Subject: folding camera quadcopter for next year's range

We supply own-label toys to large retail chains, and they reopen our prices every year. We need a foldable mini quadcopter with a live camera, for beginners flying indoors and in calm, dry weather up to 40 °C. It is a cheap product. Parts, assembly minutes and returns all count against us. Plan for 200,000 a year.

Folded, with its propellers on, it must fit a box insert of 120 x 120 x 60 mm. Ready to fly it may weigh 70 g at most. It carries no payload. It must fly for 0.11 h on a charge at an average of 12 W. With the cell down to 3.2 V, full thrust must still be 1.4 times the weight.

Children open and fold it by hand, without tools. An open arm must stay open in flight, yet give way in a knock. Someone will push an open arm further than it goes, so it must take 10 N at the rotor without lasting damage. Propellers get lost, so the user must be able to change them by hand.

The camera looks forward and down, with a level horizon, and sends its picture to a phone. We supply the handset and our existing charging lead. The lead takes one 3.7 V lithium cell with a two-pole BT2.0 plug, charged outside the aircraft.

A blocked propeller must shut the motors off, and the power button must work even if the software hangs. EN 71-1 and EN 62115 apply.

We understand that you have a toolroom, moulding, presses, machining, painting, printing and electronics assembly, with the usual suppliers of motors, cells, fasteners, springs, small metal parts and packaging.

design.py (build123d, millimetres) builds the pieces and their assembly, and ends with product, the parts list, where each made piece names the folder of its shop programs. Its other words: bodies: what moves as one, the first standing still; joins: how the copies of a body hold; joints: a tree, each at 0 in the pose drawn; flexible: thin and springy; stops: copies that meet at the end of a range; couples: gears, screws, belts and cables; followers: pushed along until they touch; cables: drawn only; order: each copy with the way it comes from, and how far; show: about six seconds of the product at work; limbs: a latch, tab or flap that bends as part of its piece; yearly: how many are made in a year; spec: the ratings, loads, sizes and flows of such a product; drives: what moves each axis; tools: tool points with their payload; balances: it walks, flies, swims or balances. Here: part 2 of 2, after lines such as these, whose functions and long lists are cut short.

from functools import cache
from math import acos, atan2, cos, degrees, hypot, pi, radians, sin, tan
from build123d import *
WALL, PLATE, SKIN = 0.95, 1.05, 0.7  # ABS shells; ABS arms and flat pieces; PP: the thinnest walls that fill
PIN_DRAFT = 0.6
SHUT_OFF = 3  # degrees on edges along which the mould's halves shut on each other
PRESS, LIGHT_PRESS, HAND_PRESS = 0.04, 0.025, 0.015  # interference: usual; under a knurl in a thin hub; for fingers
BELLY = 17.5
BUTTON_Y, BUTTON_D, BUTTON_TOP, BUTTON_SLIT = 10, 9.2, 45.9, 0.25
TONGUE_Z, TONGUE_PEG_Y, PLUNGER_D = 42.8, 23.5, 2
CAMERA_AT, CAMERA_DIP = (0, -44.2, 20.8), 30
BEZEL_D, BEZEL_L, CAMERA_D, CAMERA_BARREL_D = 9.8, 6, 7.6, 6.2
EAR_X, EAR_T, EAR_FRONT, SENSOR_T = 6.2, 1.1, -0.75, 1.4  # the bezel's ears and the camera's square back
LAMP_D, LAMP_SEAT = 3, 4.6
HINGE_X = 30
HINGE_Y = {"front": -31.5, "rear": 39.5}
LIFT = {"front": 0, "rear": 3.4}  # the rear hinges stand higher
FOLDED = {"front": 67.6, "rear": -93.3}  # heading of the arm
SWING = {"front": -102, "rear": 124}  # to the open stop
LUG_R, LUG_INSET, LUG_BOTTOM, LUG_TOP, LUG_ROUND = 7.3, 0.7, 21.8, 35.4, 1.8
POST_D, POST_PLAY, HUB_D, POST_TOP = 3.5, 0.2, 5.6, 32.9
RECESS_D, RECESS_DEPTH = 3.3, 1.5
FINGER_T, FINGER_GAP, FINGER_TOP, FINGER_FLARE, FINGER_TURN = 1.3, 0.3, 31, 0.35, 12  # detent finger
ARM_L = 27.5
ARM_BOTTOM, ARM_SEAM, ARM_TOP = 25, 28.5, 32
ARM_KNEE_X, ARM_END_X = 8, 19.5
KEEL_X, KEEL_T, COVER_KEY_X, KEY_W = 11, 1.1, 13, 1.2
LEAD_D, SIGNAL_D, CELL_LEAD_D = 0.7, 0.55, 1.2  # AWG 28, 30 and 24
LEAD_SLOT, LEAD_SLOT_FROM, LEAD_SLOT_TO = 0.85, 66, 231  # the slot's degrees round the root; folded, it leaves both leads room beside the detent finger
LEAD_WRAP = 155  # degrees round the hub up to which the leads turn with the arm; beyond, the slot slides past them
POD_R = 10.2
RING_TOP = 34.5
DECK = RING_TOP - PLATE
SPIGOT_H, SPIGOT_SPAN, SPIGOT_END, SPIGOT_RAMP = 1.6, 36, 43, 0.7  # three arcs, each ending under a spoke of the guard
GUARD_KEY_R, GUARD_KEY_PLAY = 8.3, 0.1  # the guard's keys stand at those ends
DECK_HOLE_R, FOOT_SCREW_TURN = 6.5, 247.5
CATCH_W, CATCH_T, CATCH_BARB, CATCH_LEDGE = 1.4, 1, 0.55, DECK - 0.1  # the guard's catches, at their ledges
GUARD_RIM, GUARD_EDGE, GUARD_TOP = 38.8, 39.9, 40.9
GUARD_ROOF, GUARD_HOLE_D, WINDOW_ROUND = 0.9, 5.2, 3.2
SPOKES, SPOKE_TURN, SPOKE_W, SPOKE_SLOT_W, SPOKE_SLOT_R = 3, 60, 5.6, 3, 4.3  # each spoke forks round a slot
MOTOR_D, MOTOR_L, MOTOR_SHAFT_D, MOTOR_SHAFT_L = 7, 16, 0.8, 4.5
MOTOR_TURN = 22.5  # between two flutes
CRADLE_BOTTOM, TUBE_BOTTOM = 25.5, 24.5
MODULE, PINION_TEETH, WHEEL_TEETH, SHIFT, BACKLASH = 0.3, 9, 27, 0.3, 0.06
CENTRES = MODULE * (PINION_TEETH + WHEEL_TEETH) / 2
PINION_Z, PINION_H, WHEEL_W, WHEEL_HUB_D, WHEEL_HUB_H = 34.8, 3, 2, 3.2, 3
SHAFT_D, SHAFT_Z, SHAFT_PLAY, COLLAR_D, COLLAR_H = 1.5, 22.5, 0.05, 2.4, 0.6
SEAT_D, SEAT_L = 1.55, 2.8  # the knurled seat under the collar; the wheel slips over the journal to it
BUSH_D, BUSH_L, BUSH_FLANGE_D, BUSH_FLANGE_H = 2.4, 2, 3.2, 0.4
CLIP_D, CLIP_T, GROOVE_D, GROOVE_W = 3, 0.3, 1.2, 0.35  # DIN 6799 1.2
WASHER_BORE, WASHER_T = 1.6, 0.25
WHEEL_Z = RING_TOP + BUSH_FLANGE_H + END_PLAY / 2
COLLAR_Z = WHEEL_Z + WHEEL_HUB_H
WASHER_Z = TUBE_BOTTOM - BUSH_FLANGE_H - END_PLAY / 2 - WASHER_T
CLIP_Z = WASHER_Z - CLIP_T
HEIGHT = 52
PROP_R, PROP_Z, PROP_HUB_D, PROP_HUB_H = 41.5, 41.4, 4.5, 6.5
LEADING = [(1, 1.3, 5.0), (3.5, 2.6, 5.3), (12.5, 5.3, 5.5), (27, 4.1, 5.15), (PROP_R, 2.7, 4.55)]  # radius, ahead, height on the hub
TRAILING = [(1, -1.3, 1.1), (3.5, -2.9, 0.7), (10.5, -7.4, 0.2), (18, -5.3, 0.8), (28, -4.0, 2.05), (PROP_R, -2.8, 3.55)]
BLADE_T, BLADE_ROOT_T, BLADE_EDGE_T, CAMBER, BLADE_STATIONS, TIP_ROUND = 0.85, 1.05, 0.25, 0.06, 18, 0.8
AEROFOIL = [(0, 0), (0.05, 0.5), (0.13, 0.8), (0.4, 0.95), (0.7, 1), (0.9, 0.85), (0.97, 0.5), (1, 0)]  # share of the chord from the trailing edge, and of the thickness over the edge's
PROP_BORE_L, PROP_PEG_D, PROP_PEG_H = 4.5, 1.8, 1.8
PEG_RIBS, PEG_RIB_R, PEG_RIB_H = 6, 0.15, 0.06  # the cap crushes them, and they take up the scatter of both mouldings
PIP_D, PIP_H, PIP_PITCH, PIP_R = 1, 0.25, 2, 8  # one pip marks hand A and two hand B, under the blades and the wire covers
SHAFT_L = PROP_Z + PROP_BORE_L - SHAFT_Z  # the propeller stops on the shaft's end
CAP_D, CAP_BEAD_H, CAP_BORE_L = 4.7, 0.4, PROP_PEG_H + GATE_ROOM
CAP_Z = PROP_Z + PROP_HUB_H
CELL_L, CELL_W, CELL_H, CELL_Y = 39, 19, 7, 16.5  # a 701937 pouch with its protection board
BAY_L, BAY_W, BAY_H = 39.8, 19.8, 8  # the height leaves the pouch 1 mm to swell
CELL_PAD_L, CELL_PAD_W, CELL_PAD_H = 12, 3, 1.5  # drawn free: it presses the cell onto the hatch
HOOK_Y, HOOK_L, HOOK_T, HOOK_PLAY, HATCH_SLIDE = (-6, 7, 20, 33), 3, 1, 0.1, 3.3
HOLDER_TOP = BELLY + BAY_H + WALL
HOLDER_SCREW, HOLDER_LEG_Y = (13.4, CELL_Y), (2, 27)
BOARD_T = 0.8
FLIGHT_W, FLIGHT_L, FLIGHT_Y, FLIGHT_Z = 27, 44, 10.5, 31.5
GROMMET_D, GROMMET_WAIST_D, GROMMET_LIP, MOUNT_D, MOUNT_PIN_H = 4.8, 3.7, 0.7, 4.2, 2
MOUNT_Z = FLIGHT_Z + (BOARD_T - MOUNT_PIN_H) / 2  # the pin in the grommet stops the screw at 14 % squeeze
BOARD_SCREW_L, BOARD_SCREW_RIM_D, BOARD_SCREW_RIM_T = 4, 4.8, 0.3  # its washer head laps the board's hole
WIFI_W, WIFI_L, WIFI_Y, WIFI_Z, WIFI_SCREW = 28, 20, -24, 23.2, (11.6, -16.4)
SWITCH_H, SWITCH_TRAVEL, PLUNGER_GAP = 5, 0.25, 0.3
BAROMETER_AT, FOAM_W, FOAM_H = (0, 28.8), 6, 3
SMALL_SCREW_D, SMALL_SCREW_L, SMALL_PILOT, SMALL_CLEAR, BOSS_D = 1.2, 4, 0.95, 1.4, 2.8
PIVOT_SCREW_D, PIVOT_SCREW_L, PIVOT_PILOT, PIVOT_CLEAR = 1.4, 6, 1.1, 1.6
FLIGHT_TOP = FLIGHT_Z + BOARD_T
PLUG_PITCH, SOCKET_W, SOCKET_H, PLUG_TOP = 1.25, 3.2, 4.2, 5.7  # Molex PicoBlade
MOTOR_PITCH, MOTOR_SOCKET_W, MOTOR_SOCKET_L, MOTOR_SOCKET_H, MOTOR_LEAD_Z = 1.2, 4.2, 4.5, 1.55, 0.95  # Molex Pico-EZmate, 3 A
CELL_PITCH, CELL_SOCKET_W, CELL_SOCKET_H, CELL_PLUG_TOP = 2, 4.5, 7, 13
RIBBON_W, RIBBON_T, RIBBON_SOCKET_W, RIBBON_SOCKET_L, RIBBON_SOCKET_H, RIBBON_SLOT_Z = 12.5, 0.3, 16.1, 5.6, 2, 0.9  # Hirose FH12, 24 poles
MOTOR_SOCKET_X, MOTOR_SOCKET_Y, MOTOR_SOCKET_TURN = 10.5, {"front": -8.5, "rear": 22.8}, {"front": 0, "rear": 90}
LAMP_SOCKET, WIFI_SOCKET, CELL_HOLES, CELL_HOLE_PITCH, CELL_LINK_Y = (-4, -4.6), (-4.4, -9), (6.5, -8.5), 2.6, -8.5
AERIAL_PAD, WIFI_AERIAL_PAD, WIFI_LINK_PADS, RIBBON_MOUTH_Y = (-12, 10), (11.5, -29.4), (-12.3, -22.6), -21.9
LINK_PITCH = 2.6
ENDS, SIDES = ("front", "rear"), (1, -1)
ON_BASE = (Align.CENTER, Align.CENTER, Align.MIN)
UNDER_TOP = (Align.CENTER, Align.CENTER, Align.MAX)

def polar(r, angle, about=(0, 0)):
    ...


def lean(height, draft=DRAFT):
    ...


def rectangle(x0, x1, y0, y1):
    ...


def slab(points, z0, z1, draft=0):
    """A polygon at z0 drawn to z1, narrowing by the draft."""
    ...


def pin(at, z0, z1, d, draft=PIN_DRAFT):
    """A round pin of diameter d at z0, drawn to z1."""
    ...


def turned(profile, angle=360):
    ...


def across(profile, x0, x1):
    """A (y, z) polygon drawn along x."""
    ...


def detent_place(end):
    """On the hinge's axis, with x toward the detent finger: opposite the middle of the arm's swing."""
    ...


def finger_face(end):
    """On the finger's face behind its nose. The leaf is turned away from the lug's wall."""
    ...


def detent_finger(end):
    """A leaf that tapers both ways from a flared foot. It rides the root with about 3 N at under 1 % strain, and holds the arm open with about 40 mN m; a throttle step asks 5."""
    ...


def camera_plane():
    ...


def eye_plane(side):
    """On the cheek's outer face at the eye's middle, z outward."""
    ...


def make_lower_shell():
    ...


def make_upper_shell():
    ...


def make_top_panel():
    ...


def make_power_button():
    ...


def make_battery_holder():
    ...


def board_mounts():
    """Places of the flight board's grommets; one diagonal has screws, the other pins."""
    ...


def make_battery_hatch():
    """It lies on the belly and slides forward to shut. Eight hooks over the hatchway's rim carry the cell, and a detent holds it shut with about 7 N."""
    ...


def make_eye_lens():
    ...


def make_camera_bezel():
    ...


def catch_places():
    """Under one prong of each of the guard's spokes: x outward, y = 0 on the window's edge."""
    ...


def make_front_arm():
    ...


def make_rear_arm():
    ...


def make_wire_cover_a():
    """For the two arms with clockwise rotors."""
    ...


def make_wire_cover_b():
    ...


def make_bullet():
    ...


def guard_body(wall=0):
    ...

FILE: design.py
def guard_windows():
    with BuildSketch() as windows:
        Circle(POD_R + 3)
        with PolarLocations(POD_R, SPOKES, SPOKE_TURN):
            Rectangle(2 * POD_R, SPOKE_W, mode=Mode.SUBTRACT)
        fillet(vertices().filter_by(lambda v: hypot(v.X, v.Y) < POD_R), WINDOW_ROUND)
        with PolarLocations(SPOKE_SLOT_R + POD_R / 2, SPOKES, SPOKE_TURN):
            RectangleRounded(POD_R, SPOKE_SLOT_W, 1)
    return [Solid.extrude(face.moved(Location((0, 0, GUARD_RIM))), (0, 0, 4)) for face in windows.faces()]


def catch_taper(y0, y1, z0, z1):
    """A catch's flanks, which widen from its ledge to its root."""
    half = CATCH_W / 2 - lean(CATCH_LEDGE - z0, SHUT_OFF)
    return slab(rectangle(-half, half, y0, y1), z0, z1, -SHUT_OFF)


def make_gear_guard():
    with BuildPart() as guard:
        add(guard_body())
        add(guard_body(SKIN), mode=Mode.SUBTRACT)
        add(guard_windows(), mode=Mode.SUBTRACT)
        add(pin((0, 0), GUARD_RIM, HEIGHT, GUARD_HOLE_D, 0), mode=Mode.SUBTRACT)  # wider than the propeller's hub
        # three catches hang from the spokes and snap under the arm's deck; a blade pushed through the windows frees them
        ledge, root = CATCH_LEDGE, GUARD_EDGE
        hook = [(-0.05, root), (0, ledge), (CATCH_BARB, ledge), (CATCH_BARB, ledge - 0.3), (-0.2, ledge - 1.4), (0.05 - CATCH_T, ledge - 1.4), (-CATCH_T - 0.05, root)]
        for place in catch_places():
            add(place * (across(hook, -CATCH_W, CATCH_W) & catch_taper(-3, 3, ledge - 2, root)))
        # three keys meet the ends of the spigot's arcs, so that the guard can't turn off its catches
        with PolarLocations(0, SPOKES, SPIGOT_END):
            add(slab(rectangle(GUARD_KEY_R, POD_R - SKIN, GUARD_KEY_PLAY, GUARD_KEY_PLAY + SKIN), RING_TOP, GUARD_EDGE - GUARD_ROOF / 2, -PIN_DRAFT))
    return guard.part


# ---------------------------------------------------------------- rotor drive
def gear_outline(teeth, shift):
    """Involute teeth of 20 degrees, one on +x."""
    pitch = MODULE * teeth / 2
    base, tip, root = pitch * cos(radians(20)), pitch + MODULE * (1 + shift), pitch - MODULE * (1.25 - shift)
    involute = lambda r: tan(acos(min(base / r, 1))) - acos(min(base / r, 1))
    thick = MODULE * (pi / 2 + 2 * shift * tan(radians(20))) - BACKLASH / 2
    half = lambda r: degrees(thick / (2 * pitch) + involute(pitch) - involute(r))
    start = max(base, root)
    radii = [start + (tip - start) * (k / 4) ** 1.5 for k in range(5)]
    edges = []
    for k in range(teeth):
        turn, step = 360 * k / teeth, 360 / teeth
        up, down = [polar(r, turn - half(r)) for r in radii], [polar(r, turn + half(r)) for r in reversed(radii)]
        feet = polar(root, turn - half(start)), polar(root, turn + half(start)), polar(root, turn + step - half(start))
        edges += [Edge.make_spline([Vector(p) for p in up]), Edge.make_line(up[-1], down[0]), Edge.make_spline([Vector(p) for p in down]), Edge.make_line(feet[1], feet[2])]
        if root < base:
            edges += [Edge.make_line(feet[0], up[0]), Edge.make_line(down[-1], feet[1])]
    return Face(Wire(edges))


def make_pinion():
    with BuildPart() as pinion:
        extrude(gear_outline(PINION_TEETH, SHIFT), amount=PINION_H, dir=(0, 0, 1))
        Hole((MOTOR_SHAFT_D - LIGHT_PRESS) / 2)
    return pinion.part


def make_spur_wheel():
    with BuildPart() as wheel:
        extrude(gear_outline(WHEEL_TEETH, -SHIFT).moved(Location((0, 0, 0.3))), amount=WHEEL_W, dir=(0, 0, 1))
        Cylinder(WHEEL_HUB_D / 2, WHEEL_HUB_H, align=ON_BASE)
        Hole((SEAT_D - PRESS) / 2)
        with PolarLocations(2.2, 6):
            Hole(0.5)
    return wheel.part


def make_rotor_shaft():
    with BuildPart() as shaft:
        Cylinder(SHAFT_D / 2, SHAFT_L, align=ON_BASE)
        chamfer(shaft.edges().filter_by(GeomType.CIRCLE), 0.2)
        with Locations((0, 0, COLLAR_Z - SHAFT_Z)):
            Cylinder(COLLAR_D / 2, COLLAR_H, align=ON_BASE)  # the wheel's stop; it takes the push on the propeller
            Cylinder(SEAT_D / 2, SEAT_L, align=UNDER_TOP)
        low = CLIP_Z - SHAFT_Z
        add(turned(rectangle(GROOVE_D / 2, SHAFT_D, low, low + GROOVE_W)), mode=Mode.SUBTRACT)
    return shaft.part


def make_bush():
    with BuildPart() as bush:
        Cylinder(BUSH_D / 2, BUSH_L, align=UNDER_TOP)
        chamfer(bush.edges().group_by(Axis.Z)[0], 0.15)
        Cylinder(BUSH_FLANGE_D / 2, BUSH_FLANGE_H, align=ON_BASE)
        Hole((SHAFT_D + SHAFT_PLAY) / 2)
    return bush.part


def blade_line(r, share):
    """(y, z) on the blade's camber line at radius r; share runs from 0 at the trailing edge to 1 at the leading edge."""

    def edge(rows):
        a, b = next(((a, b) for a, b in zip(rows, rows[1:]) if r <= b[0]), rows[-2:])
        return [p + (q - p) * (r - a[0]) / (b[0] - a[0]) for p, q in zip(a[1:], b[1:])]

    (y0, z0), (y1, z1) = edge(TRAILING), edge(LEADING)
    return y0 + (y1 - y0) * share, z0 + (z1 - z0) * share + 4 * CAMBER * (y1 - y0) * share * (1 - share)


def blade_stations():
    root = LEADING[0][0]
    return [root + (PROP_R - root) * k / (BLADE_STATIONS - 1) for k in range(BLADE_STATIONS)]


@cache
def blade():
    sections = []
    for r in blade_stations():
        (y0, z0), (y1, z1) = blade_line(r, 0), blade_line(r, 1)
        upright = hypot(y1 - y0, z1 - z0) / (y1 - y0)
        thick = BLADE_T + (BLADE_ROOT_T - BLADE_T) * max(1 - r / 20, 0)
        skins = []
        for way in SIDES:
            points = []
            for share, full in AEROFOIL:
                y, z = blade_line(r, share)
                points.append(Vector(r, y, z + way * upright / 2 * (BLADE_EDGE_T + (thick - BLADE_EDGE_T) * full)))
            skins.append(points)
        top, bottom = skins
        sections.append(Wire([Edge.make_spline(top), Edge.make_line(top[-1], bottom[-1]), Edge.make_spline(bottom[::-1]), Edge.make_line(bottom[0], top[0])]))
    back = PROP_R - 2 * TIP_ROUND
    with BuildSketch() as corners:
        Polygon(*rectangle(back, PROP_R + 1, -5, 5), align=None)
        with BuildSketch(mode=Mode.SUBTRACT):
            Polygon(*((r + 0.05 * (r == PROP_R), blade_line(r, share)[0] + (share - 0.5) * 0.1) for r, share in ((back - 1, 0), (PROP_R, 0), (PROP_R, 1), (back - 1, 1))), align=None)
            fillet(vertices().group_by(Axis.X)[-1], TIP_ROUND)
    return Solid.make_loft(sections) - Solid.extrude(corners.face(), (0, 0, PROP_HUB_H))


def propeller(pips):
    """Turns anticlockwise, seen from above. Its blind bore goes on and off the shaft's knurl with about 30 N."""
    r, waist = PROP_HUB_D / 2, lean(PROP_HUB_H / 2, PIN_DRAFT)
    with BuildPart() as body:
        add(turned([(0, 0), (r - waist, 0), (r, PROP_HUB_H / 2), (r - waist, PROP_HUB_H), (0, PROP_HUB_H)]).rotate(Axis.Z, 90))
        peg = pin((0, 0), PROP_HUB_H, PROP_HUB_H + PROP_PEG_H, PROP_PEG_D, 0)
        add(peg.chamfer(0.15, None, peg.edges().group_by(Axis.Z)[-1]))
        with Locations((0, 0, PROP_HUB_H)), PolarLocations(PROP_PEG_D / 2 + PEG_RIB_H - PEG_RIB_R, PEG_RIBS, 30):
            Cylinder(PEG_RIB_R, PROP_PEG_H - 0.4, align=ON_BASE)
        with PolarLocations(0, 2):
            add(blade())
            for k in range(pips):
                y, z = blade_line(PIP_R + k * PIP_PITCH, 0.7)
                add(pin((PIP_R + k * PIP_PITCH, y), z - 0.1, z - BLADE_ROOT_T / 2 - PIP_H, PIP_D, 10))
        add(pin((0, 0), 0, PROP_BORE_L, SHAFT_D - HAND_PRESS, 0), mode=Mode.SUBTRACT)
        add(pin((0, 0), 0, 0.3, SHAFT_D + 0.3, 35), mode=Mode.SUBTRACT)
    return body.part


def make_propeller_b():
    return propeller(2)


def make_propeller_a():
    """Turns clockwise."""
    with BuildPart() as mirrored:
        add(propeller(1))
        mirror(about=Plane.XZ, mode=Mode.REPLACE)
    return mirrored.part


def make_cap():
    """It sits on the propeller's peg, and stays on it when the propeller is changed."""
    bead, h = CAP_D / 2, HEIGHT - CAP_Z
    r = bead - 0.1
    with BuildPart() as cap:
        with BuildSketch(Plane.XZ):
            with BuildLine():
                Spline((r, CAP_BEAD_H), (0.88 * r, 0.45 * h), (0.52 * r, 0.82 * h), (0, h), tangents=((-0.04, 1), (-1, 0)))
                Polyline((0, h), (0, 0), (bead, 0), (bead, CAP_BEAD_H - 0.1), (r, CAP_BEAD_H))
            make_face()
        revolve(axis=Axis.Z)
        add(pin((0, 0), 0, CAP_BORE_L, PROP_PEG_D - LIGHT_PRESS, 0) + pin((0, 0), 0, 0.3, PROP_PEG_D + 0.3, 35), mode=Mode.SUBTRACT)
    return cap.part


# ---------------------------------------------------------------- boards and their soft parts
def make_flight_board():
    with BuildPart() as board:
        with BuildSketch():
            RectangleRounded(FLIGHT_W, FLIGHT_L, 1.5)
            with Locations(*((x, y - FLIGHT_Y) for x, y, _ in board_mounts())):
                Circle(GROMMET_WAIST_D / 2, mode=Mode.SUBTRACT)
        extrude(amount=BOARD_T)
    return board.part


def make_wifi_board():
    with BuildPart() as board:
        with BuildSketch():
            RectangleRounded(WIFI_W, WIFI_L, 1.5)
            with Locations(*((side * WIFI_SCREW[0], WIFI_SCREW[1] - WIFI_Y) for side in SIDES)):
                Circle(SMALL_CLEAR / 2, mode=Mode.SUBTRACT)
        extrude(amount=BOARD_T)
    return board.part


def make_grommet():
    with BuildPart() as grommet:
        Cylinder(GROMMET_WAIST_D / 2, BOARD_T, align=ON_BASE)
        with Locations((0, 0, -GROMMET_LIP), (0, 0, BOARD_T)):
            Cylinder(GROMMET_D / 2, GROMMET_LIP, align=ON_BASE)
        Hole(BOSS_D / 2)
    return grommet.part


def make_barometer_foam():
    with BuildPart() as foam:
        with BuildSketch():
            RectangleRounded(FOAM_W, FOAM_W, 1)
        extrude(amount=FOAM_H)
    return foam.part


def make_cell_pad():
    with BuildPart() as pad:
        with BuildSketch():
            RectangleRounded(CELL_PAD_L, CELL_PAD_W, 1)
        extrude(amount=CELL_PAD_H)
    return pad.part


# ---------------------------------------------------------------- bought parts
def tapping_screw(d, length):
    """Pan head with a cross recess."""
    head_r, head_h = 0.95 * d, 0.83 * d
    with BuildPart() as screw:
        add(turned([(0, -length), (0.1 * d, -length), (d / 2, 0.8 * d - length), (d / 2, 0), (head_r, 0), (head_r, head_h), (0, head_h)]))
        fillet(screw.edges().group_by(Axis.Z)[-1], 0.4 * d)
        with BuildSketch(Plane.XY.offset(head_h)):
            Rectangle(1.1 * d, 0.25 * d)
            Rectangle(0.25 * d, 1.1 * d)
        extrude(amount=-0.5 * d, mode=Mode.SUBTRACT)
    return screw.part


def make_pivot_screw():
    return tapping_screw(PIVOT_SCREW_D, PIVOT_SCREW_L)


def make_screw():
    return tapping_screw(SMALL_SCREW_D, SMALL_SCREW_L)


def make_board_screw():
    with BuildPart() as screw:
        add(tapping_screw(PIVOT_SCREW_D, BOARD_SCREW_L))
        Cylinder(BOARD_SCREW_RIM_D / 2, BOARD_SCREW_RIM_T, align=ON_BASE)
    return screw.part


def make_thrust_washer():
    with BuildPart() as washer:
        Cylinder(BUSH_FLANGE_D / 2, WASHER_T, align=ON_BASE)
        Hole(WASHER_BORE / 2)
    return washer.part


def make_clip():
    """E-clip, open toward +x."""
    with BuildPart() as clip:
        with BuildSketch():
            Circle(CLIP_D / 2)
            Circle(GROOVE_D / 2, mode=Mode.SUBTRACT)
            Polygon((0, -0.5), (0.5, -0.5), (CLIP_D / 2, -1), (CLIP_D / 2, 1), (0.5, 0.5), (0, 0.5), align=None, mode=Mode.SUBTRACT)
            with PolarLocations(0.65, 2, 115, 260):
                Circle(0.35, mode=Mode.SUBTRACT)
        extrude(amount=CLIP_T)
    return clip.part


def make_motor():
    with BuildPart() as can:
        Cylinder(MOTOR_D / 2, MOTOR_L, align=UNDER_TOP)
        fillet(can.edges().filter_by(GeomType.CIRCLE), 0.4)
        Cylinder(1.25, 0.5, align=ON_BASE)
        with Locations((0, 0, 0.5)):
            Hole(MOTOR_SHAFT_D / 2 + 0.03, MOTOR_L - 1.5)
    return can.part


def make_motor_shaft():
    with BuildPart() as shaft:
        with Locations((0, 0, MOTOR_SHAFT_L)):
            Cylinder(MOTOR_SHAFT_D / 2, MOTOR_SHAFT_L + MOTOR_L - 3, align=UNDER_TOP)
        chamfer(shaft.edges().group_by(Axis.Z)[-1], 0.1)
    return shaft.part


def make_cell():
    with BuildPart() as cell:
        Box(CELL_W, CELL_L, CELL_H, align=ON_BASE)
        fillet(cell.edges().filter_by(Axis.Y), 1.2)
    return cell.part


def make_camera():
    with BuildPart() as camera:
        add(pin((0, 0), -0.3, -1, CAMERA_BARREL_D, 0))
        add(pin((0, 0), -1, -BEZEL_L - 0.1, CAMERA_D, 0))
        with Locations((0, 0, -BEZEL_L - 0.1)):
            Box(CAMERA_D, CAMERA_D, SENSOR_T - 0.1, align=UNDER_TOP)  # sensor board
        add(pin((0, 0), -0.3, -0.9, 4.2, 55), mode=Mode.SUBTRACT)
        add(pin((0, 0), -0.9, -0.6, 2, 45))  # front lens
    return camera.part


def make_lamp():
    """3 mm LED, its flange on z = 0."""
    with BuildPart() as lamp:
        Cylinder(LAMP_D / 2, 5.1, align=ON_BASE)
        fillet(lamp.edges().group_by(Axis.Z)[-1], 1.4)
        Cylinder(1.9, 1, align=ON_BASE)
        with GridLocations(2.54, 0, 2, 1):
            Box(0.5, 0.5, 4, align=UNDER_TOP)
    return lamp.part


def make_switch():
    with BuildPart() as body:
        Box(6, 6, 3.5, align=ON_BASE)
        with GridLocations(7.5, 4.5, 2, 2):
            Box(1.5, 0.7, 0.3, align=ON_BASE)
        with Locations((0, 0, 3.5)):
            Hole(1.8, 1.3)
    return body.part


def make_switch_button():
    with BuildPart() as button:
        with Locations((0, 0, SWITCH_H)):
            Cylinder(1.75, 2.3, align=UNDER_TOP)
        chamfer(button.edges().group_by(Axis.Z)[-1], 0.15)
    return button.part


def socket(length, width, height):
    """A shrouded upright header with a keyway."""
    with BuildPart() as shroud:
        Box(length, width, height, align=ON_BASE)
        with Locations((0, 0, height)):
            Box(length - 1, width - 1, height - 1.2, align=UNDER_TOP, mode=Mode.SUBTRACT)
            Box(1.1, width, height - 2, align=(Align.CENTER, Align.MIN, Align.MAX), mode=Mode.SUBTRACT)
    return shroud.part


def plug(length, width, height, top):
    with BuildPart() as housing:
        with Locations((0, 0, height)):
            Box(length - 1 + PRESS, width - 1, height - 1.3, align=UNDER_TOP)
            Box(1, width / 2, height - 2.1, align=(Align.CENTER, Align.MIN, Align.MAX))  # key
            Box(length, width, top - height, align=ON_BASE)
    return housing.part


def make_socket():
    return socket(3 + PLUG_PITCH, SOCKET_W, SOCKET_H)


def make_plug():
    return plug(3 + PLUG_PITCH, SOCKET_W, SOCKET_H, PLUG_TOP)


def motor_plug_body(grow):
    """The leads leave toward -y."""
    with BuildPart() as body:
        with Locations((0, 0, MOTOR_SOCKET_H)):
            Box(MOTOR_SOCKET_W - 1 + grow, MOTOR_SOCKET_L - 1 + grow, MOTOR_SOCKET_H - 0.25, align=UNDER_TOP)
            Box(0.8, MOTOR_SOCKET_L / 2, MOTOR_SOCKET_H - 1, align=(Align.CENTER, Align.MIN, Align.MAX))  # key
    return body.part


def make_motor_socket():
    with BuildPart() as cradle:
        Box(MOTOR_SOCKET_W, MOTOR_SOCKET_L, MOTOR_SOCKET_H - 0.15, align=ON_BASE)
        add(motor_plug_body(0), mode=Mode.SUBTRACT)
        with Locations((0, 0, MOTOR_LEAD_Z - LEAD_D / 2)), GridLocations(MOTOR_PITCH, 0, 2, 1):
            Box(LEAD_D + 0.1, MOTOR_SOCKET_L, MOTOR_SOCKET_H, align=(Align.CENTER, Align.MAX, Align.MIN), mode=Mode.SUBTRACT)
    return cradle.part


def make_motor_plug():
    return motor_plug_body(PRESS)


def make_ribbon_socket():
    """Its mouth lies at y = 0, and its lid flips up."""
    with BuildPart() as body:
        Box(RIBBON_SOCKET_W, RIBBON_SOCKET_L, RIBBON_SOCKET_H, align=(Align.CENTER, Align.MIN, Align.MIN))
        with Locations((0, 0, RIBBON_SLOT_Z)):
            Box(RIBBON_W + 0.1, 3.5, RIBBON_T + 0.2, align=(Align.CENTER, Align.MIN, Align.CENTER), mode=Mode.SUBTRACT)
    return body.part


def make_link_socket():
    return socket(3 + 2 * PLUG_PITCH, SOCKET_W, SOCKET_H)


def make_link_plug():
    return plug(3 + 2 * PLUG_PITCH, SOCKET_W, SOCKET_H, PLUG_TOP)


def make_cell_socket():
    """It hangs on two leads, and comes out of the hatchway with the cell."""
    return socket(3.9 + CELL_PITCH, CELL_SOCKET_W, CELL_SOCKET_H)


def make_cell_plug():
    return plug(3.9 + CELL_PITCH, CELL_SOCKET_W, CELL_SOCKET_H, CELL_PLUG_TOP)


# ---------------------------------------------------------------- places
CORNERS = [(end, side) for end in ENDS for side in SIDES]  # front left, front right, rear left, rear right
CLOCKWISE, ANTICLOCKWISE = [("front", 1), ("rear", -1)], [("front", -1), ("rear", 1)]
PARKED = dict(zip(CORNERS, (73.7, 96.4, 84.2, 90.8)))  # heading of each propeller


def arm_place(end, side):
    return Location((side * HINGE_X, HINGE_Y[end], 0), FOLDED[end] if side > 0 else 180 - FOLDED[end])


def pod_place(corner, z=0):
    return arm_place(*corner) * Location((ARM_L, 0, z))


def cover_place(corner):
    return arm_place(*corner) * Pos(0, 0, LIFT[corner[0]])


def motor_place(corner, z=DECK):
    """Its x points away from the rotor shaft, so a pinion's gap meets a tooth of the wheel."""
    return pod_place(corner, z) * Rot(0, 0, MOTOR_TURN) * Pos(CENTRES, 0)


def propeller_place(corner):
    return Location(pod_place(corner, PROP_Z).position, PARKED[corner])


def lamp_place(side):
    return eye_plane(side).location * Pos(0, 0, -LAMP_SEAT - 1)


UPSIDE_DOWN = Rot(0, 180, 0)
MOTOR_SOCKETS = [Location((side * MOTOR_SOCKET_X, MOTOR_SOCKET_Y[end], FLIGHT_TOP), side * MOTOR_SOCKET_TURN[end]) for end, side in CORNERS]
CELL_LINK = Plane((-CELL_PLUG_TOP / 2, CELL_LINK_Y, BELLY + CELL_SOCKET_W / 2), x_dir=(0, 1, 0), z_dir=(1, 0, 0)).location  # the mated plugs lie on the hatch
SCREWS = [
    *(pod_place(corner) * Pos(*polar(DECK_HOLE_R, FOOT_SCREW_TURN), RING_TOP) for corner in CORNERS),
    *(Pos(side * WIFI_SCREW[0], WIFI_SCREW[1], WIFI_Z + BOARD_T) for side in SIDES),
    *(Pos(side * HOLDER_SCREW[0], HOLDER_SCREW[1], HOLDER_TOP) for side in SIDES),
]
BUSHES = [pod_place(corner, z) * turn for z, turn in ((RING_TOP, Rot()), (TUBE_BOTTOM, UPSIDE_DOWN)) for corner in CORNERS]

if __name__ == "__main__":
    front_arm, rear_arm, cover_a, cover_b = make_front_arm(), make_rear_arm(), make_wire_cover_a(), make_wire_cover_b()
    bullet, guard, cap, propeller_a, propeller_b = make_bullet(), make_gear_guard(), make_cap(), make_propeller_a(), make_propeller_b()
    motor, motor_shaft, pinion, wheel = make_motor(), make_motor_shaft(), make_pinion(), make_spur_wheel()
    shaft, bush, clip, lens, lamp = make_rotor_shaft(), make_bush(), make_clip(), make_eye_lens(), make_lamp()
    grommet, header, housing, washer = make_grommet(), make_motor_socket(), make_motor_plug(), make_thrust_washer()
    screw, pivot_screw, board_screw = make_screw(), make_pivot_screw(), make_board_screw()
    assembly = Compound(children=[
        Location() * make_lower_shell(),  # Lower shell-1
        Location() * make_upper_shell(),  # Upper shell-1
        Location() * make_top_panel(),  # Top panel-1
        Location() * make_power_button(),  # Power button-1
        Location() * make_battery_holder(),  # Battery holder-1
        Location() * make_battery_hatch(),  # Battery hatch-1
        camera_plane().location * make_camera_bezel(),  # Camera bezel-1
        camera_plane().location * make_camera(),  # Camera-1
        *[eye_plane(side).location * lens for side in SIDES],  # Eye lens
        *[lamp_place(side) * lamp for side in SIDES],  # Lamp
        Location((0, WIFI_Y, WIFI_Z)) * make_wifi_board(),  # WiFi board-1
        Location((0, FLIGHT_Y, FLIGHT_Z)) * make_flight_board(),  # Flight board-1
        *[Location((x, y, FLIGHT_Z)) * grommet for x, y, _ in board_mounts()],  # Grommet
        Location((*BAROMETER_AT, FLIGHT_TOP)) * make_barometer_foam(),  # Barometer foam-1
        Location((0, BUTTON_Y, FLIGHT_TOP)) * make_switch(),  # Switch-1
        Location((0, BUTTON_Y, FLIGHT_TOP)) * make_switch_button(),  # Switch button-1
        *[place * header for place in MOTOR_SOCKETS],  # Motor socket
        *[place * housing for place in MOTOR_SOCKETS],  # Motor plug
        Location((*LAMP_SOCKET, FLIGHT_TOP)) * make_socket(),  # Socket-1
        Location((*LAMP_SOCKET, FLIGHT_TOP)) * make_plug(),  # Plug-1
        Location((0, RIBBON_MOUTH_Y, WIFI_Z + BOARD_T)) * make_ribbon_socket(),  # Ribbon socket-1
        Location((*WIFI_SOCKET, FLIGHT_TOP)) * make_link_socket(),  # Link socket-1
        Location((*WIFI_SOCKET, FLIGHT_TOP)) * make_link_plug(),  # Link plug-1
        CELL_LINK * make_cell_socket(),  # Cell socket-1
        CELL_LINK * make_cell_plug(),  # Cell plug-1
        Location((0, CELL_Y, BELLY)) * make_cell(),  # Cell-1
        Location((0, CELL_Y, BELLY + BAY_H - CELL_PAD_H)) * make_cell_pad(),  # Cell pad-1
        *[arm_place("front", side) * front_arm for side in SIDES],  # Front arm
        *[arm_place("rear", side) * rear_arm for side in SIDES],  # Rear arm
        *[cover_place(corner) * cover_a for corner in CLOCKWISE],  # Wire cover A
        *[cover_place(corner) * cover_b for corner in ANTICLOCKWISE],  # Wire cover B
        *[pod_place(corner) * bullet for corner in CORNERS],  # Bullet
        *[pod_place(corner) * guard for corner in CORNERS],  # Gear guard
        *[motor_place(corner) * motor for corner in CLOCKWISE],  # Motor CCW

        *[motor_place(corner) * motor for corner in ANTICLOCKWISE],  # Motor CW
        *[motor_place(corner) * motor_shaft for corner in CLOCKWISE],  # Motor shaft CCW
        *[motor_place(corner) * motor_shaft for corner in ANTICLOCKWISE],  # Motor shaft CW
        *[motor_place(corner, PINION_Z) * pinion for corner in CORNERS],  # Pinion
        *[pod_place(corner, WHEEL_Z) * Rot(0, 0, MOTOR_TURN) * wheel for corner in CORNERS],  # Spur wheel
        *[pod_place(corner, SHAFT_Z) * shaft for corner in CORNERS],  # Rotor shaft
        *[place * bush for place in BUSHES],  # Bush
        *[pod_place(corner, WASHER_Z) * washer for corner in CORNERS],  # Thrust washer
        *[pod_place(corner, CLIP_Z) * clip for corner in CORNERS],  # Clip
        *[propeller_place(corner) * propeller_a for corner in CLOCKWISE],  # Propeller A
        *[propeller_place(corner) * propeller_b for corner in ANTICLOCKWISE],  # Propeller B
        *[pod_place(corner, CAP_Z) * cap for corner in CORNERS],  # Cap
        *[place * screw for place in SCREWS],  # Screw
        *[Location((side * HINGE_X, HINGE_Y[end], LUG_TOP + LIFT[end] - RECESS_DEPTH)) * pivot_screw for end, side in CORNERS],  # Pivot screw
        *[Location((x, y, MOUNT_Z + MOUNT_PIN_H)) * board_screw for x, y, screwed in board_mounts() if screwed],  # Board screw
    ])


# ---------------------------------------------------------------- the product
UP, DOWN = [0, 0, 1], [0, 0, -1]
BLACK = "#2b2b2e plastic"
# One mesh reverses the sense: a clockwise rotor takes an anticlockwise motor. Each motor's plus lead is crimped into pole 1 of its plug, which is VBAT.
MOTOR_LEADS = {"CW": ("red", "blue"), "CCW": ("white", "black")}  # plus, minus
MOTORS = {sense: f"coreless motor 7 x 16, {sense} seen on the shaft with {plus} plus and {minus} minus, shaft 0.8 with knurled end, 3.7 V, 55000 rpm, 0.8 ohm" for sense, (plus, minus) in MOTOR_LEADS.items()}
SWITCH = "tactile switch 6 x 6 x 5, surface mount, 2.6 N"
NUDGE = -20
RATIO = WHEEL_TEETH / PINION_TEETH
MOTOR_RATED, MOTOR_PEAK, MOTOR_LOADED_RPM, MESH_EFFICIENCY = 0.0008, 0.0015, 36000, 0.9  # N m at 1.4 A and at the driver's limit of 2.5 A; rpm with its propeller
BEND_R = 3 * CELL_LEAD_D


def xyz(v):
    return [round(c, 3) for c in v]


def point(place, *at):
    return xyz((place * Pos(*at)).position)


def heading(place, *way):
    return xyz(((place * Pos(*way)).position - place.position).normalized())


def label(corner):
    return f"{corner[0]} {'left' if corner[1] > 0 else 'right'}"


def motor_sense(corner):
    return "CCW" if corner in CLOCKWISE else "CW"


def copies(corner):
    """Names of the copies at one corner."""
    n, (end, side) = CORNERS.index(corner) + 1, corner
    names = {piece: f"{piece}-{n}" for piece in ("Bullet", "Gear guard", "Pinion", "Spur wheel", "Rotor shaft", "Thrust washer", "Clip", "Cap")}
    hand, k = ("A", CLOCKWISE.index(corner) + 1) if corner in CLOCKWISE else ("B", ANTICLOCKWISE.index(corner) + 1)
    names |= {piece: f"{piece} {motor_sense(corner)}-{k}" for piece in ("Motor", "Motor shaft")}
    names |= {"Arm": f"{end.title()} arm-{SIDES.index(side) + 1}", "Cover": f"Wire cover {hand}-{k}", "Foot screw": f"Screw-{n}"}
    return names | {"Upper bush": f"Bush-{n}", "Lower bush": f"Bush-{n + 4}", "Propeller": f"Propeller {hand}-{k}"}


def numbered(piece, first, last):
    return [f"{piece}-{n}" for n in range(first, last + 1)]


def made(name, material, finish):
    return {name: {"folder": name.lower().replace(" ", "_"), "material": material, "finish": finish}}


def connector(name, what, grams):
    return {name: {"bought": what, "material": "PA6", "finish": "white plastic", "grams": grams}}


def arm_joint(corner):
    end, side = corner
    front = label(("front", side))
    # only the detent holds an arm: the front ones open first, and a parked blade that is in the way is pushed round by its neighbour; "after" says so
    after = ({f"rotor {front}": -4} if side > 0 else {}) if end == "front" else {f"fold {front}": abs(SWING["front"]), f"rotor {front}": NUDGE}
    return {"name": f"fold {label(corner)}", "type": "hinge", "on": "frame", "moves": f"arm {label(corner)}", "at": point(arm_place(*corner), 0, 0, ARM_SEAM + LIFT[end]),
            "axis": UP if side * SWING[end] > 0 else DOWN, "range": [0, abs(SWING[end])], "after": after, "holds_by": [f"detent {label(corner)}", copies(corner)["Arm"]]}


def rotor_joints(corner):
    name, axis = label(corner), DOWN if corner in CLOCKWISE else UP
    return [{"name": f"rotor {name}", "type": "hinge", "on": f"arm {name}", "moves": f"rotor {name}", "at": point(pod_place(corner), 0, 0, RING_TOP), "axis": axis, "after": ALL_OPEN},
            {"name": f"motor {name}", "type": "hinge", "on": f"arm {name}", "moves": f"armature {name}", "at": point(motor_place(corner), 0, 0, 0), "axis": axis}]


def detent_limb(corner):
    end, side = corner
    place, foot = detent_place(end), LUG_BOTTOM + WALL + FINGER_FLARE + 0.12
    box = (place * detent_finger(end).split(Plane.XY.offset(foot))).bounding_box()
    xs = sorted(side * x for x in (box.min.X - 0.02, box.max.X + 0.02))
    (x, y, z), (ax, ay, _) = point(place * finger_face(end), FINGER_T / 2, 0, foot), heading(place * finger_face(end), 0, 1, 0)
    return {"name": f"detent {label(corner)}", "of": "Lower shell-1", "box": [xyz((xs[0], box.min.Y - 0.02, z)), xyz((xs[1], box.max.Y + 0.02, box.max.Z + 0.1))],
            "at": [side * x, y, z], "axis": [ax, side * ay, 0], "range": [0, 4]}


def motor_lead(corner, k):
    """Up the bullet, along the arm, half round the hub, out through the root's slot and over to its plug. Lead 0 is plus."""
    (end, side), arm = corner, f"arm {label(corner)}"
    place, lift, apart = arm_place(*corner), LIFT[end], k * (LEAD_D + 0.05)
    wrap, slot_z, loop = (1 if side * SWING[end] > 0 else -1), ARM_SEAM + lift - LEAD_SLOT / 2, HUB_D / 2 + 0.5 + apart
    mx, my = polar(CENTRES, MOTOR_TURN, (ARM_L, 0))
    in_arm = [((mx, my + 2 * apart - 0.75, DECK - MOTOR_L), (0, 0, -1)), ((mx - 4, 3 + apart, 14.5), (-1, 0.2, 0)), ((ARM_L - 3.4, 3 + apart, 20), (0, 0, 1)),
              ((ARM_L - 3.6, 1.8 + apart, 26.5 + lift / 2), (-0.1, -0.1, 1)), ((ARM_END_X, 1.4 + apart, 30 + lift / 2), (-1, 0, 0)), ((KEEL_X, 1.4 + apart, slot_z + 0.4 + wrap * apart / 2), (-1, 0, -0.1)),
              ((4, wrap * (loop - 1), slot_z + wrap * apart / 2), (-1, 0.5 * wrap, 0)), ((0, wrap * loop, slot_z), (-1, 0, 0)),
              ((*polar(loop, wrap * LEAD_WRAP), slot_z), (*polar(1, wrap * (LEAD_WRAP + 90)), 0))]
    in_body = {"front": [((22, -24.6 - apart, slot_z), (-1, 1, 0)), ((MOTOR_SOCKET_X + 1.5 - apart, -17, FLIGHT_TOP + 1), (-0.4, 1, 0.1))],
               "rear": [((20.5, 33 + apart, slot_z), (-1, -1, 0)), ((17.5 - apart, 27.5, FLIGHT_TOP + 0.8), (-0.1, -1, 0))]}[end]
    mirrored = lambda v: xyz((side * v[0], v[1], v[2]))
    plug_place = MOTOR_SOCKETS[CORNERS.index(corner)]
    return {"d": LEAD_D, "finish": f"{MOTOR_LEADS[motor_sense(corner)][k]} plastic", "through": [
        *([arm, point(place, *at), heading(place, *way)] for at, way in in_arm), *(["frame", mirrored(at), mirrored(way)] for at, way in in_body),
        ["frame", point(plug_place, (k - 0.5) * MOTOR_PITCH, 0.5 - MOTOR_SOCKET_L / 2, MOTOR_LEAD_Z), heading(plug_place, 0, 1, 0)]]}


def wire(d, colour, *points):
    return {"d": d, "finish": f"{colour} plastic", "through": [["frame", xyz(at), xyz(way)] for at, way in points]}


def lamp_lead(side, k):
    """It rises beside the camera's ribbon."""
    pole = (k - 0.5) * PLUG_PITCH
    return wire(SIGNAL_D, ("red", "black")[k], (point(lamp_place(side), (k - 0.5) * 2.54, 0, -4), heading(lamp_place(side), 0, 0, -1)),
                ((side * (RIBBON_W / 2 + 4) + pole, -26, 33.5), (0, 1, 0.6)), ((LAMP_SOCKET[0] + 2 + pole, LAMP_SOCKET[1] - 3, 42 + 0.3 * side), (-0.6, 1, 0)), ((LAMP_SOCKET[0] + pole, LAMP_SOCKET[1], FLIGHT_TOP + PLUG_TOP), DOWN))


def supply_lead(side):
    """From the flight board to the cell's socket: 35 mm, so that the mated plugs hang 20 mm below the belly, where fingers part them."""
    y, (x, _, z) = CELL_LINK_Y + side * CELL_PITCH / 2, CELL_LINK.position
    return wire(CELL_LEAD_D, "black" if side > 0 else "red", ((CELL_HOLES[0], CELL_HOLES[1] + side * CELL_HOLE_PITCH / 2, FLIGHT_Z), DOWN), ((CELL_HOLES[0] - BEND_R, y, FLIGHT_Z - BEND_R), (-1, 0, 0)),
                ((x - 3, y, FLIGHT_Z - BEND_R), (-1, 0, 0)), ((x - 3 - BEND_R, y, z + BEND_R + 0.8), DOWN), ((x - 2, y, z + 0.9), (1, 0, -0.5)), ((x, y, z), (1, 0, -0.2)))


def cell_lead(side):
    """From the pack's taped end to its plug, 30 mm."""
    y, x, z, high = CELL_LINK_Y + side * CELL_PITCH / 2, CELL_PLUG_TOP / 2, CELL_LINK.position.Z, BELLY + CELL_H + 1.3
    return wire(CELL_LEAD_D, "black" if side > 0 else "red", ((side * CELL_PITCH / 2 - 3, CELL_Y - CELL_L / 2, BELLY + CELL_H - 1.5), (0.3, -1, 0.1)), ((3, y + 1.5, high - 0.5), (1, -0.2, 0.2)),
                ((x + 2.5, y, high + 1), (1, -0.1, 0)), ((x + 2.5 + BEND_R, y, high + 1 - BEND_R), DOWN), ((x + 2, y, z + 0.7), (-1, 0, -0.4)), ((x, y, z), (-1, 0, -0.2)))


def camera_ribbon():
    """It arches over the Wi-Fi board's processor, with slack to be drawn back from its socket and laid in from above."""
    z = WIFI_Z + BOARD_T + RIBBON_SLOT_Z
    return wire(RIBBON_T, "orange", (point(camera_plane().location, 0, 0, -BEZEL_L - SENSOR_T), CAMERA_BACK), ((0, -35, 29), (0, 0.3, 1)), ((0, -31, 32.5), (0, 1, 0)),
                ((0, -27, 28.5), (0, 0.2, -1)), ((0, RIBBON_MOUTH_Y - 1.5, z + 0.1), (0, 1, -0.1)), ((0, RIBBON_MOUTH_Y + 0.5, z), (0, 1, 0)))


def link_lead(k):
    return wire(SIGNAL_D, ("red", "black", "yellow")[k + 1], ((WIFI_LINK_PADS[0], WIFI_LINK_PADS[1] + k * LINK_PITCH, WIFI_Z + BOARD_T), UP), ((WIFI_SOCKET[0] + k * PLUG_PITCH, -17, 36), (0.1, 0.5, 1)),
                ((WIFI_SOCKET[0] + k * PLUG_PITCH, -12.3, 41), (0, 1, 0)), ((WIFI_SOCKET[0] + k * PLUG_PITCH, WIFI_SOCKET[1], FLIGHT_TOP + PLUG_TOP), DOWN))


def arm_steps(corner):
    c, name = copies(corner), label(corner)
    put = lambda copy, way, travel=30: {"put": [copy], "from": way, "travel": travel}
    return [{"group": f"spindle {name}", "steps": [{"put": [c["Rotor shaft"]]}, put(c["Spur wheel"], DOWN)]},
            {"group": f"motor {name}", "steps": [{"put": [c["Motor"], c["Motor shaft"]]}, put(c["Pinion"], UP)]},
            {"group": f"arm {name}", "steps": [
                {"put": [c["Arm"]]}, put(c["Upper bush"], UP), put(c["Lower bush"], DOWN), put(f"@spindle {name}", UP), put(c["Thrust washer"], DOWN),
                put(c["Clip"], heading(pod_place(corner), -1, 0, 0), 3), put(f"@motor {name}", DOWN), put(c["Cover"], DOWN), put(c["Bullet"], DOWN), put(c["Foot screw"], UP), put(c["Gear guard"], UP)]}]


def eye_steps(side):
    n, inward = SIDES.index(side) + 1, -eye_plane(side).z_dir
    return [{"group": f"eye {n}", "steps": [{"put": [f"Eye lens-{n}"]}, {"put": [f"Lamp-{n}"], "from": xyz(inward), "travel": 12}]},
            {"put": [f"@eye {n}"], "path": [xyz(inward * 3), [0, 0, 25]]}]


ALL_OPEN = {f"fold {label(corner)}": abs(SWING[corner[0]]) for corner in CORNERS}
TONGUE_ROOT_Y = TONGUE_PEG_Y - 2
BUTTON_DIP = round(degrees(atan2(PLUNGER_GAP + SWITCH_TRAVEL, TONGUE_ROOT_Y - BUTTON_Y + PLUNGER_D / 2)), 1)
CAMERA_BACK = -camera_plane().z_dir
BOARD_PARTS = [*numbered("Motor socket", 1, 4), "Socket-1", "Link socket-1"]
PRESSED = [("Upper bush", "Arm"), ("Lower bush", "Arm"), ("Pinion", "Motor shaft"), ("Spur wheel", "Rotor shaft"), ("Propeller", "Rotor shaft"),  # on knurls
           ("Cap", "Propeller"), ("Motor", "Arm")]  # the motor is shut in between the deck and the bullet's rest
MOVING = {"arm": ("Arm", "Cover", "Bullet", "Gear guard", "Motor", "Upper bush", "Lower bush", "Foot screw"),
          "rotor": ("Rotor shaft", "Spur wheel", "Thrust washer", "Clip", "Propeller", "Cap"), "armature": ("Motor shaft", "Pinion")}

product = {
    "name": "Foldable mini FPV quadcopter",
    "yearly": 200000,
    "pieces": {
        **{k: v for name in ("Lower shell", "Upper shell", "Top panel", "Power button", "Battery holder", "Battery hatch", "Camera bezel", "Front arm", "Rear arm",
                             "Wire cover A", "Wire cover B") for k, v in made(name, "ABS", BLACK).items()},
        **{k: v for name in ("Bullet", "Gear guard", "Propeller A", "Propeller B") for k, v in made(name, "PP", BLACK).items()},
        **made("Eye lens", "PS", "clear"),
        **made("Cap", "ABS", "#e8862a paint"),
        **made("Pinion", "PA6", "white plastic"),
        **made("Spur wheel", "acetal (POM)", "black plastic"),
        **made("Rotor shaft", "stainless steel 420", "steel"),
        **made("Bush", "brass C260", "brass"),
        **made("Grommet", "silicone", "white rubber"),
        **made("Barometer foam", "foam", "black foam"),
        **made("Cell pad", "foam", "black foam"),
        **made("Flight board", "FR4", "green"),
        **made("WiFi board", "FR4", "blue"),
        **{f"Motor {sense}": {"bought": what, "material": "steel, nickel plated", "finish": "nickel", "grams": 2.6} for sense, what in MOTORS.items()},
        **{f"Motor shaft {sense}": {"bought": what, "material": "stainless steel", "finish": "steel", "grams": 0.07} for sense, what in MOTORS.items()},
        "Cell": {"bought": "lithium polymer pouch cell, 3.7 V, 380 mAh, 25 C, 39 x 19 x 7 over its protection board and tape, with leads", "material": "aluminium foil", "finish": "aluminium", "grams": 10},
        "Camera": {"bought": "camera module OV2640, 720p JPEG, with lens and 24-way ribbon 28 long, 2.8 V 0.15 W", "material": "PC", "finish": "black plastic", "grams": 0.5},
        "Lamp": {"bought": "LED 3", "finish": "clear"},
        "Switch": {"bought": SWITCH, "material": "PA6", "finish": "black plastic", "grams": 0.25},
        "Switch button": {"bought": SWITCH, "material": "pom", "finish": "grey plastic", "grams": 0.03},
        **connector("Motor socket", "board socket Pico-EZmate, 2 poles, pitch 1.2, 3 A", 0.04),
        **connector("Motor plug", "keyed plug Pico-EZmate, 2 poles, pitch 1.2, AWG 28, 3 A", 0.02),
        **connector("Ribbon socket", "ribbon socket FH12, 24 poles, pitch 0.5, flip lock", 0.25),
        **connector("Socket", "board socket 2 poles, pitch 1.25", 0.06),
        **connector("Plug", "keyed plug 2 poles, pitch 1.25", 0.04),
        **connector("Link socket", "board socket 3 poles, pitch 1.25", 0.08),
        **connector("Link plug", "keyed plug 3 poles, pitch 1.25", 0.05),
        **connector("Cell socket", "cable socket BT2.0 on leads, 2 poles, pitch 2.0, 1 mm solid pins, 9 A", 0.15),
        **connector("Cell plug", "keyed plug BT2.0, 2 poles, pitch 2.0, 9 A", 0.1),
        "Clip": {"bought": "E-clip DIN 6799 1.2", "material": "spring steel", "finish": "blackened steel", "grams": 0.01, "flexible": True},
        "Thrust washer": {"bought": f"nylon shim washer {WASHER_BORE} x {BUSH_FLANGE_D} x {WASHER_T}", "material": "PA6", "finish": "black plastic", "grams": 0.002},
        "Screw": {"bought": f"TAPPING {SMALL_SCREW_D}x{SMALL_SCREW_L}"},
        "Pivot screw": {"bought": f"TAPPING {PIVOT_SCREW_D}x{PIVOT_SCREW_L}", "finish": "nickel"},
        "Board screw": {"bought": f"washer-head tapping screw {PIVOT_SCREW_D} x {BOARD_SCREW_L}, head {BOARD_SCREW_RIM_D}, cross recess", "material": "steel", "finish": "nickel",
                        "threads": [{"male": True, "d": PIVOT_SCREW_D, "pitch": -0.45, "from": [0, 0, 0], "to": [0, 0, -BOARD_SCREW_L]}]},
    },
    "bodies": {
        "frame": ["Lower shell-1"],
        **{f"{body} {label(corner)}": [copies(corner)[part] for part in parts] for corner in CORNERS for body, parts in MOVING.items()},
        "switch button": ["Switch button-1"],
    },
    "joins": [
        *([copies(corner)[a], copies(corner)[b], "press"] for corner in CORNERS for a, b in PRESSED),
        *([copies(corner)["Gear guard"], copies(corner)["Arm"], "snap"] for corner in CORNERS),
        *([copies(corner)["Clip"], copies(corner)["Rotor shaft"], "clamp"] for corner in CORNERS),
        *([copies(corner)["Cover"], copies(corner)["Arm"], "glue"] for corner in CORNERS),
        ["Top panel-1", "Upper shell-1", "glue"],
        ["Power button-1", "Top panel-1", "glue"],
        ["Battery hatch-1", "Lower shell-1", "snap"],
        ["Camera bezel-1", "Lower shell-1", "glue"],
        ["Camera-1", "Camera bezel-1", "glue"],
        *([f"Eye lens-{n}", "Lower shell-1", "glue"] for n in (1, 2)),
        *([f"Lamp-{n}", f"Eye lens-{n}", "glue"] for n in (1, 2)),
        *([part, "Flight board-1", "solder"] for part in (*BOARD_PARTS, "Switch-1")),
        ["Ribbon socket-1", "WiFi board-1", "solder"],
        ["Cell socket-1", "Battery hatch-1", "rests"],
        *([part.replace("Socket", "Plug").replace("socket", "plug"), part, "press"] for part in (*BOARD_PARTS, "Cell socket-1")),
        ["Barometer foam-1", "Flight board-1", "glue"],
        ["Cell pad-1", "Battery holder-1", "glue"],
    ],
    "joints": [
        *(arm_joint(corner) for corner in CORNERS),
        *(joint for corner in CORNERS for joint in rotor_joints(corner)),
        {"name": "switch", "type": "slide", "on": "frame", "moves": "switch button", "at": [0, BUTTON_Y, FLIGHT_TOP + SWITCH_H], "axis": DOWN, "range": [0, SWITCH_TRAVEL]},
    ],
    "stops": [{"joint": f"fold {label(corner)}", "at": at, "between": [copies(corner)["Cover"], "Lower shell-1"]} for corner in CORNERS for at in (0, abs(SWING[corner[0]]))],
    "couples": [{"follows": f"motor {label(corner)}", "drive": f"rotor {label(corner)}", "ratio": -RATIO, "between": [copies(corner)["Pinion"], copies(corner)["Spur wheel"]]} for corner in CORNERS],
    "limbs": [
        *(detent_limb(corner) for corner in CORNERS),
        {"name": "button", "of": "Power button-1", "at": [0, TONGUE_ROOT_Y, TONGUE_Z + PLATE / 2], "axis": [1, 0, 0], "range": [0, BUTTON_DIP],
         "box": [[-BUTTON_D, BUTTON_Y - BUTTON_D, FLIGHT_TOP], [BUTTON_D, TONGUE_ROOT_Y, HEIGHT]]},
    ],
    "followers": [
        *({"joint": f"detent {label(corner)}", "between": [f"detent {label(corner)}", copies(corner)["Arm"]], "toward": -1} for corner in CORNERS),
        {"joint": "switch", "between": ["Switch button-1", "button"], "toward": -1},
    ],
    # 8400 rpm carry its weight; full throttle gives twice that thrust at 3.7 V and 1.6 times at 3.2 V
    "drives": [{"joint": f"rotor {label(corner)}", "by": [copies(corner)["Motor"], copies(corner)["Motor shaft"]], "rated": round(MOTOR_RATED * RATIO * MESH_EFFICIENCY, 4),
                "peak": round(MOTOR_PEAK * RATIO * MESH_EFFICIENCY, 4), "speed": round(6 * MOTOR_LOADED_RPM / RATIO)} for corner in CORNERS],
    "tools": [{"on": "Camera-1", "at": list(CAMERA_AT), "payload_kg": 0}],
    "balances": True,
    # Rails   VBAT  cell, 3.7 V, 3 A in hover, 6.5 A at full throttle: BT2.0 plugs (9 A), two AWG 24 leads to J1, fuse F1 (8 A)
    #         VSW   VBAT through the switch Q5, 0.5 A: lamps, link to the Wi-Fi board, regulator
    #         +2V8  regulator U5, 40 mA: controller U1, gyro U2, barometer U3, radio U4, current amplifiers U7 to U10, all on the flight board
    #         Wi-Fi board: a step-up converter (3.8 V, 0.6 A from 2.5 V in) feeds the +3V3 regulator, 0.3 A for its processor; +2V8 and +1V2, 30 mA each, go to the camera by the ribbon
    # Motors  front left, front right, rear left, rear right: low-side MOSFETs Q1 to Q4 (5 A), plugs J2 to J5 (3 A), AWG 28; 0.7 A each in hover, 1.5 A at full throttle
    #         shunts R21 to R24, amplifiers U7 to U10 (0.5 V an ampere): U1 reads each in every pulse, and shortens the pulses to 2.5 A rms (a held motor would take 4.6); after 0.2 s at that limit it stops all four
    # Lamps   both on plug J6, switched by Q7; Wi-Fi link (supply, ground, data) on plug J7
    # Stop    the power button SW1 toggles the latch U6, with no firmware in its way; Q5 then opens, and the gate resistors shut all four motors
    "cables": [
        *(motor_lead(corner, k) for corner in CORNERS for k in (0, 1)),
        *(lamp_lead(side, k) for side in SIDES for k in (0, 1)),
        *(link_lead(k) for k in (-1, 0, 1)),
        *(lead(side) for lead in (supply_lead, cell_lead) for side in SIDES),
        camera_ribbon(),
        wire(0.6, "grey", ((*AERIAL_PAD, FLIGHT_TOP), UP), ((-7, 14, 39), (0.2, 1, 0)), ((-4, 36, 39), (0, 1, 0))),  # radio aerial
        wire(0.6, "grey", ((*WIFI_AERIAL_PAD, WIFI_Z + BOARD_T), UP), ((14, -24, 28.6), (0.2, 1, 0)), ((15.2, 2, 28.6), (0, 1, 0))),  # Wi-Fi aerial
    ],
    "order": [
        {"put": ["Lower shell-1"]},
        *(step for side in SIDES for step in eye_steps(side)),
        {"group": "camera", "steps": [{"put": ["Camera bezel-1"]}, {"put": ["Camera-1"], "from": xyz(CAMERA_BACK), "travel": 12}]},
        {"put": ["@camera"], "path": [xyz(CAMERA_BACK * 17), [0, 0, 25]]},
        {"group": "video sender", "steps": [{"put": ["WiFi board-1"]}, {"put": ["Ribbon socket-1"], "from": UP, "travel": 10}]},
        {"put": ["@video sender"], "from": UP, "travel": 30},
        {"put": numbered("Screw", 5, 6), "from": UP, "travel": 30},
        {"group": "holder", "steps": [{"put": ["Battery holder-1"]}, {"put": ["Cell pad-1"], "from": DOWN, "travel": 10}]},
        {"put": ["@holder"], "from": UP, "travel": 30},
        {"put": numbered("Screw", 7, 8), "from": UP, "travel": 30},
        {"group": "flight controller", "steps": [
            {"put": ["Flight board-1"]},
            {"put": ["Switch-1", "Switch button-1"], "from": UP, "travel": 10},
            {"put": [*BOARD_PARTS, "Barometer foam-1"], "from": UP, "travel": 10},
            {"put": numbered("Grommet", 1, 4), "from": UP, "travel": 10}]},
        {"put": ["@flight controller"], "from": UP, "travel": 30},
        {"put": numbered("Board screw", 1, 2), "from": UP, "travel": 30},
        *(step for corner in CORNERS for step in (*arm_steps(corner), {"put": [f"@arm {label(corner)}"], "from": UP, "travel": 55})),
        {"put": [*numbered("Motor plug", 1, 4), "Plug-1", "Link plug-1"], "from": UP, "travel": 20},
        {"put": ["Upper shell-1"], "from": UP, "travel": 30},
        {"put": numbered("Pivot screw", 1, 4), "from": UP, "travel": 30},
        {"group": "panel", "steps": [{"put": ["Top panel-1"]}, {"put": ["Power button-1"], "from": DOWN, "travel": 15}]},
        {"put": ["@panel"], "from": UP, "travel": 20},
        *({"put": [copies(corner)["Propeller"]], "from": UP, "travel": 15} for corner in reversed(CORNERS)),
        {"put": numbered("Cap", 1, 4), "from": UP, "travel": 10},
        {"group": "cell link", "steps": [{"put": ["Cell socket-1"]}, {"put": ["Cell plug-1"], "from": [1, 0, 0], "travel": 10}]},  # mated outside, on their leads
        {"put": ["Cell-1"], "from": DOWN, "travel": 30},
        {"put": ["@cell link"], "from": DOWN, "travel": 20},
        {"put": ["Battery hatch-1"], "path": [[0, HATCH_SLIDE, 0], [0, 0, -25]]},
    ],
    "show": [
        {"move": {name: at for name, at in ALL_OPEN.items() if "front" in name} | {"rotor front left": NUDGE, "rotor front right": NUDGE}, "seconds": 1.2},
        {"move": {name: at for name, at in ALL_OPEN.items() if "rear" in name}, "seconds": 1.2},
        {"move": {"button": BUTTON_DIP}, "seconds": 0.3},
        {"move": {"button": 0}, "light": True, "seconds": 0.3},
        {"move": {f"rotor {label(corner)}": 2160 for corner in CORNERS}, "seconds": 3, "steady": True},
    ],
    # with the thinnest walls that the moulds fill it weighs 62 g, or 52 g without the cell
    "spec": {"size": [100, 96, HEIGHT], "grams": 57, "volts": 3.7, "watts": 12, "run_hours": 0.11},
}
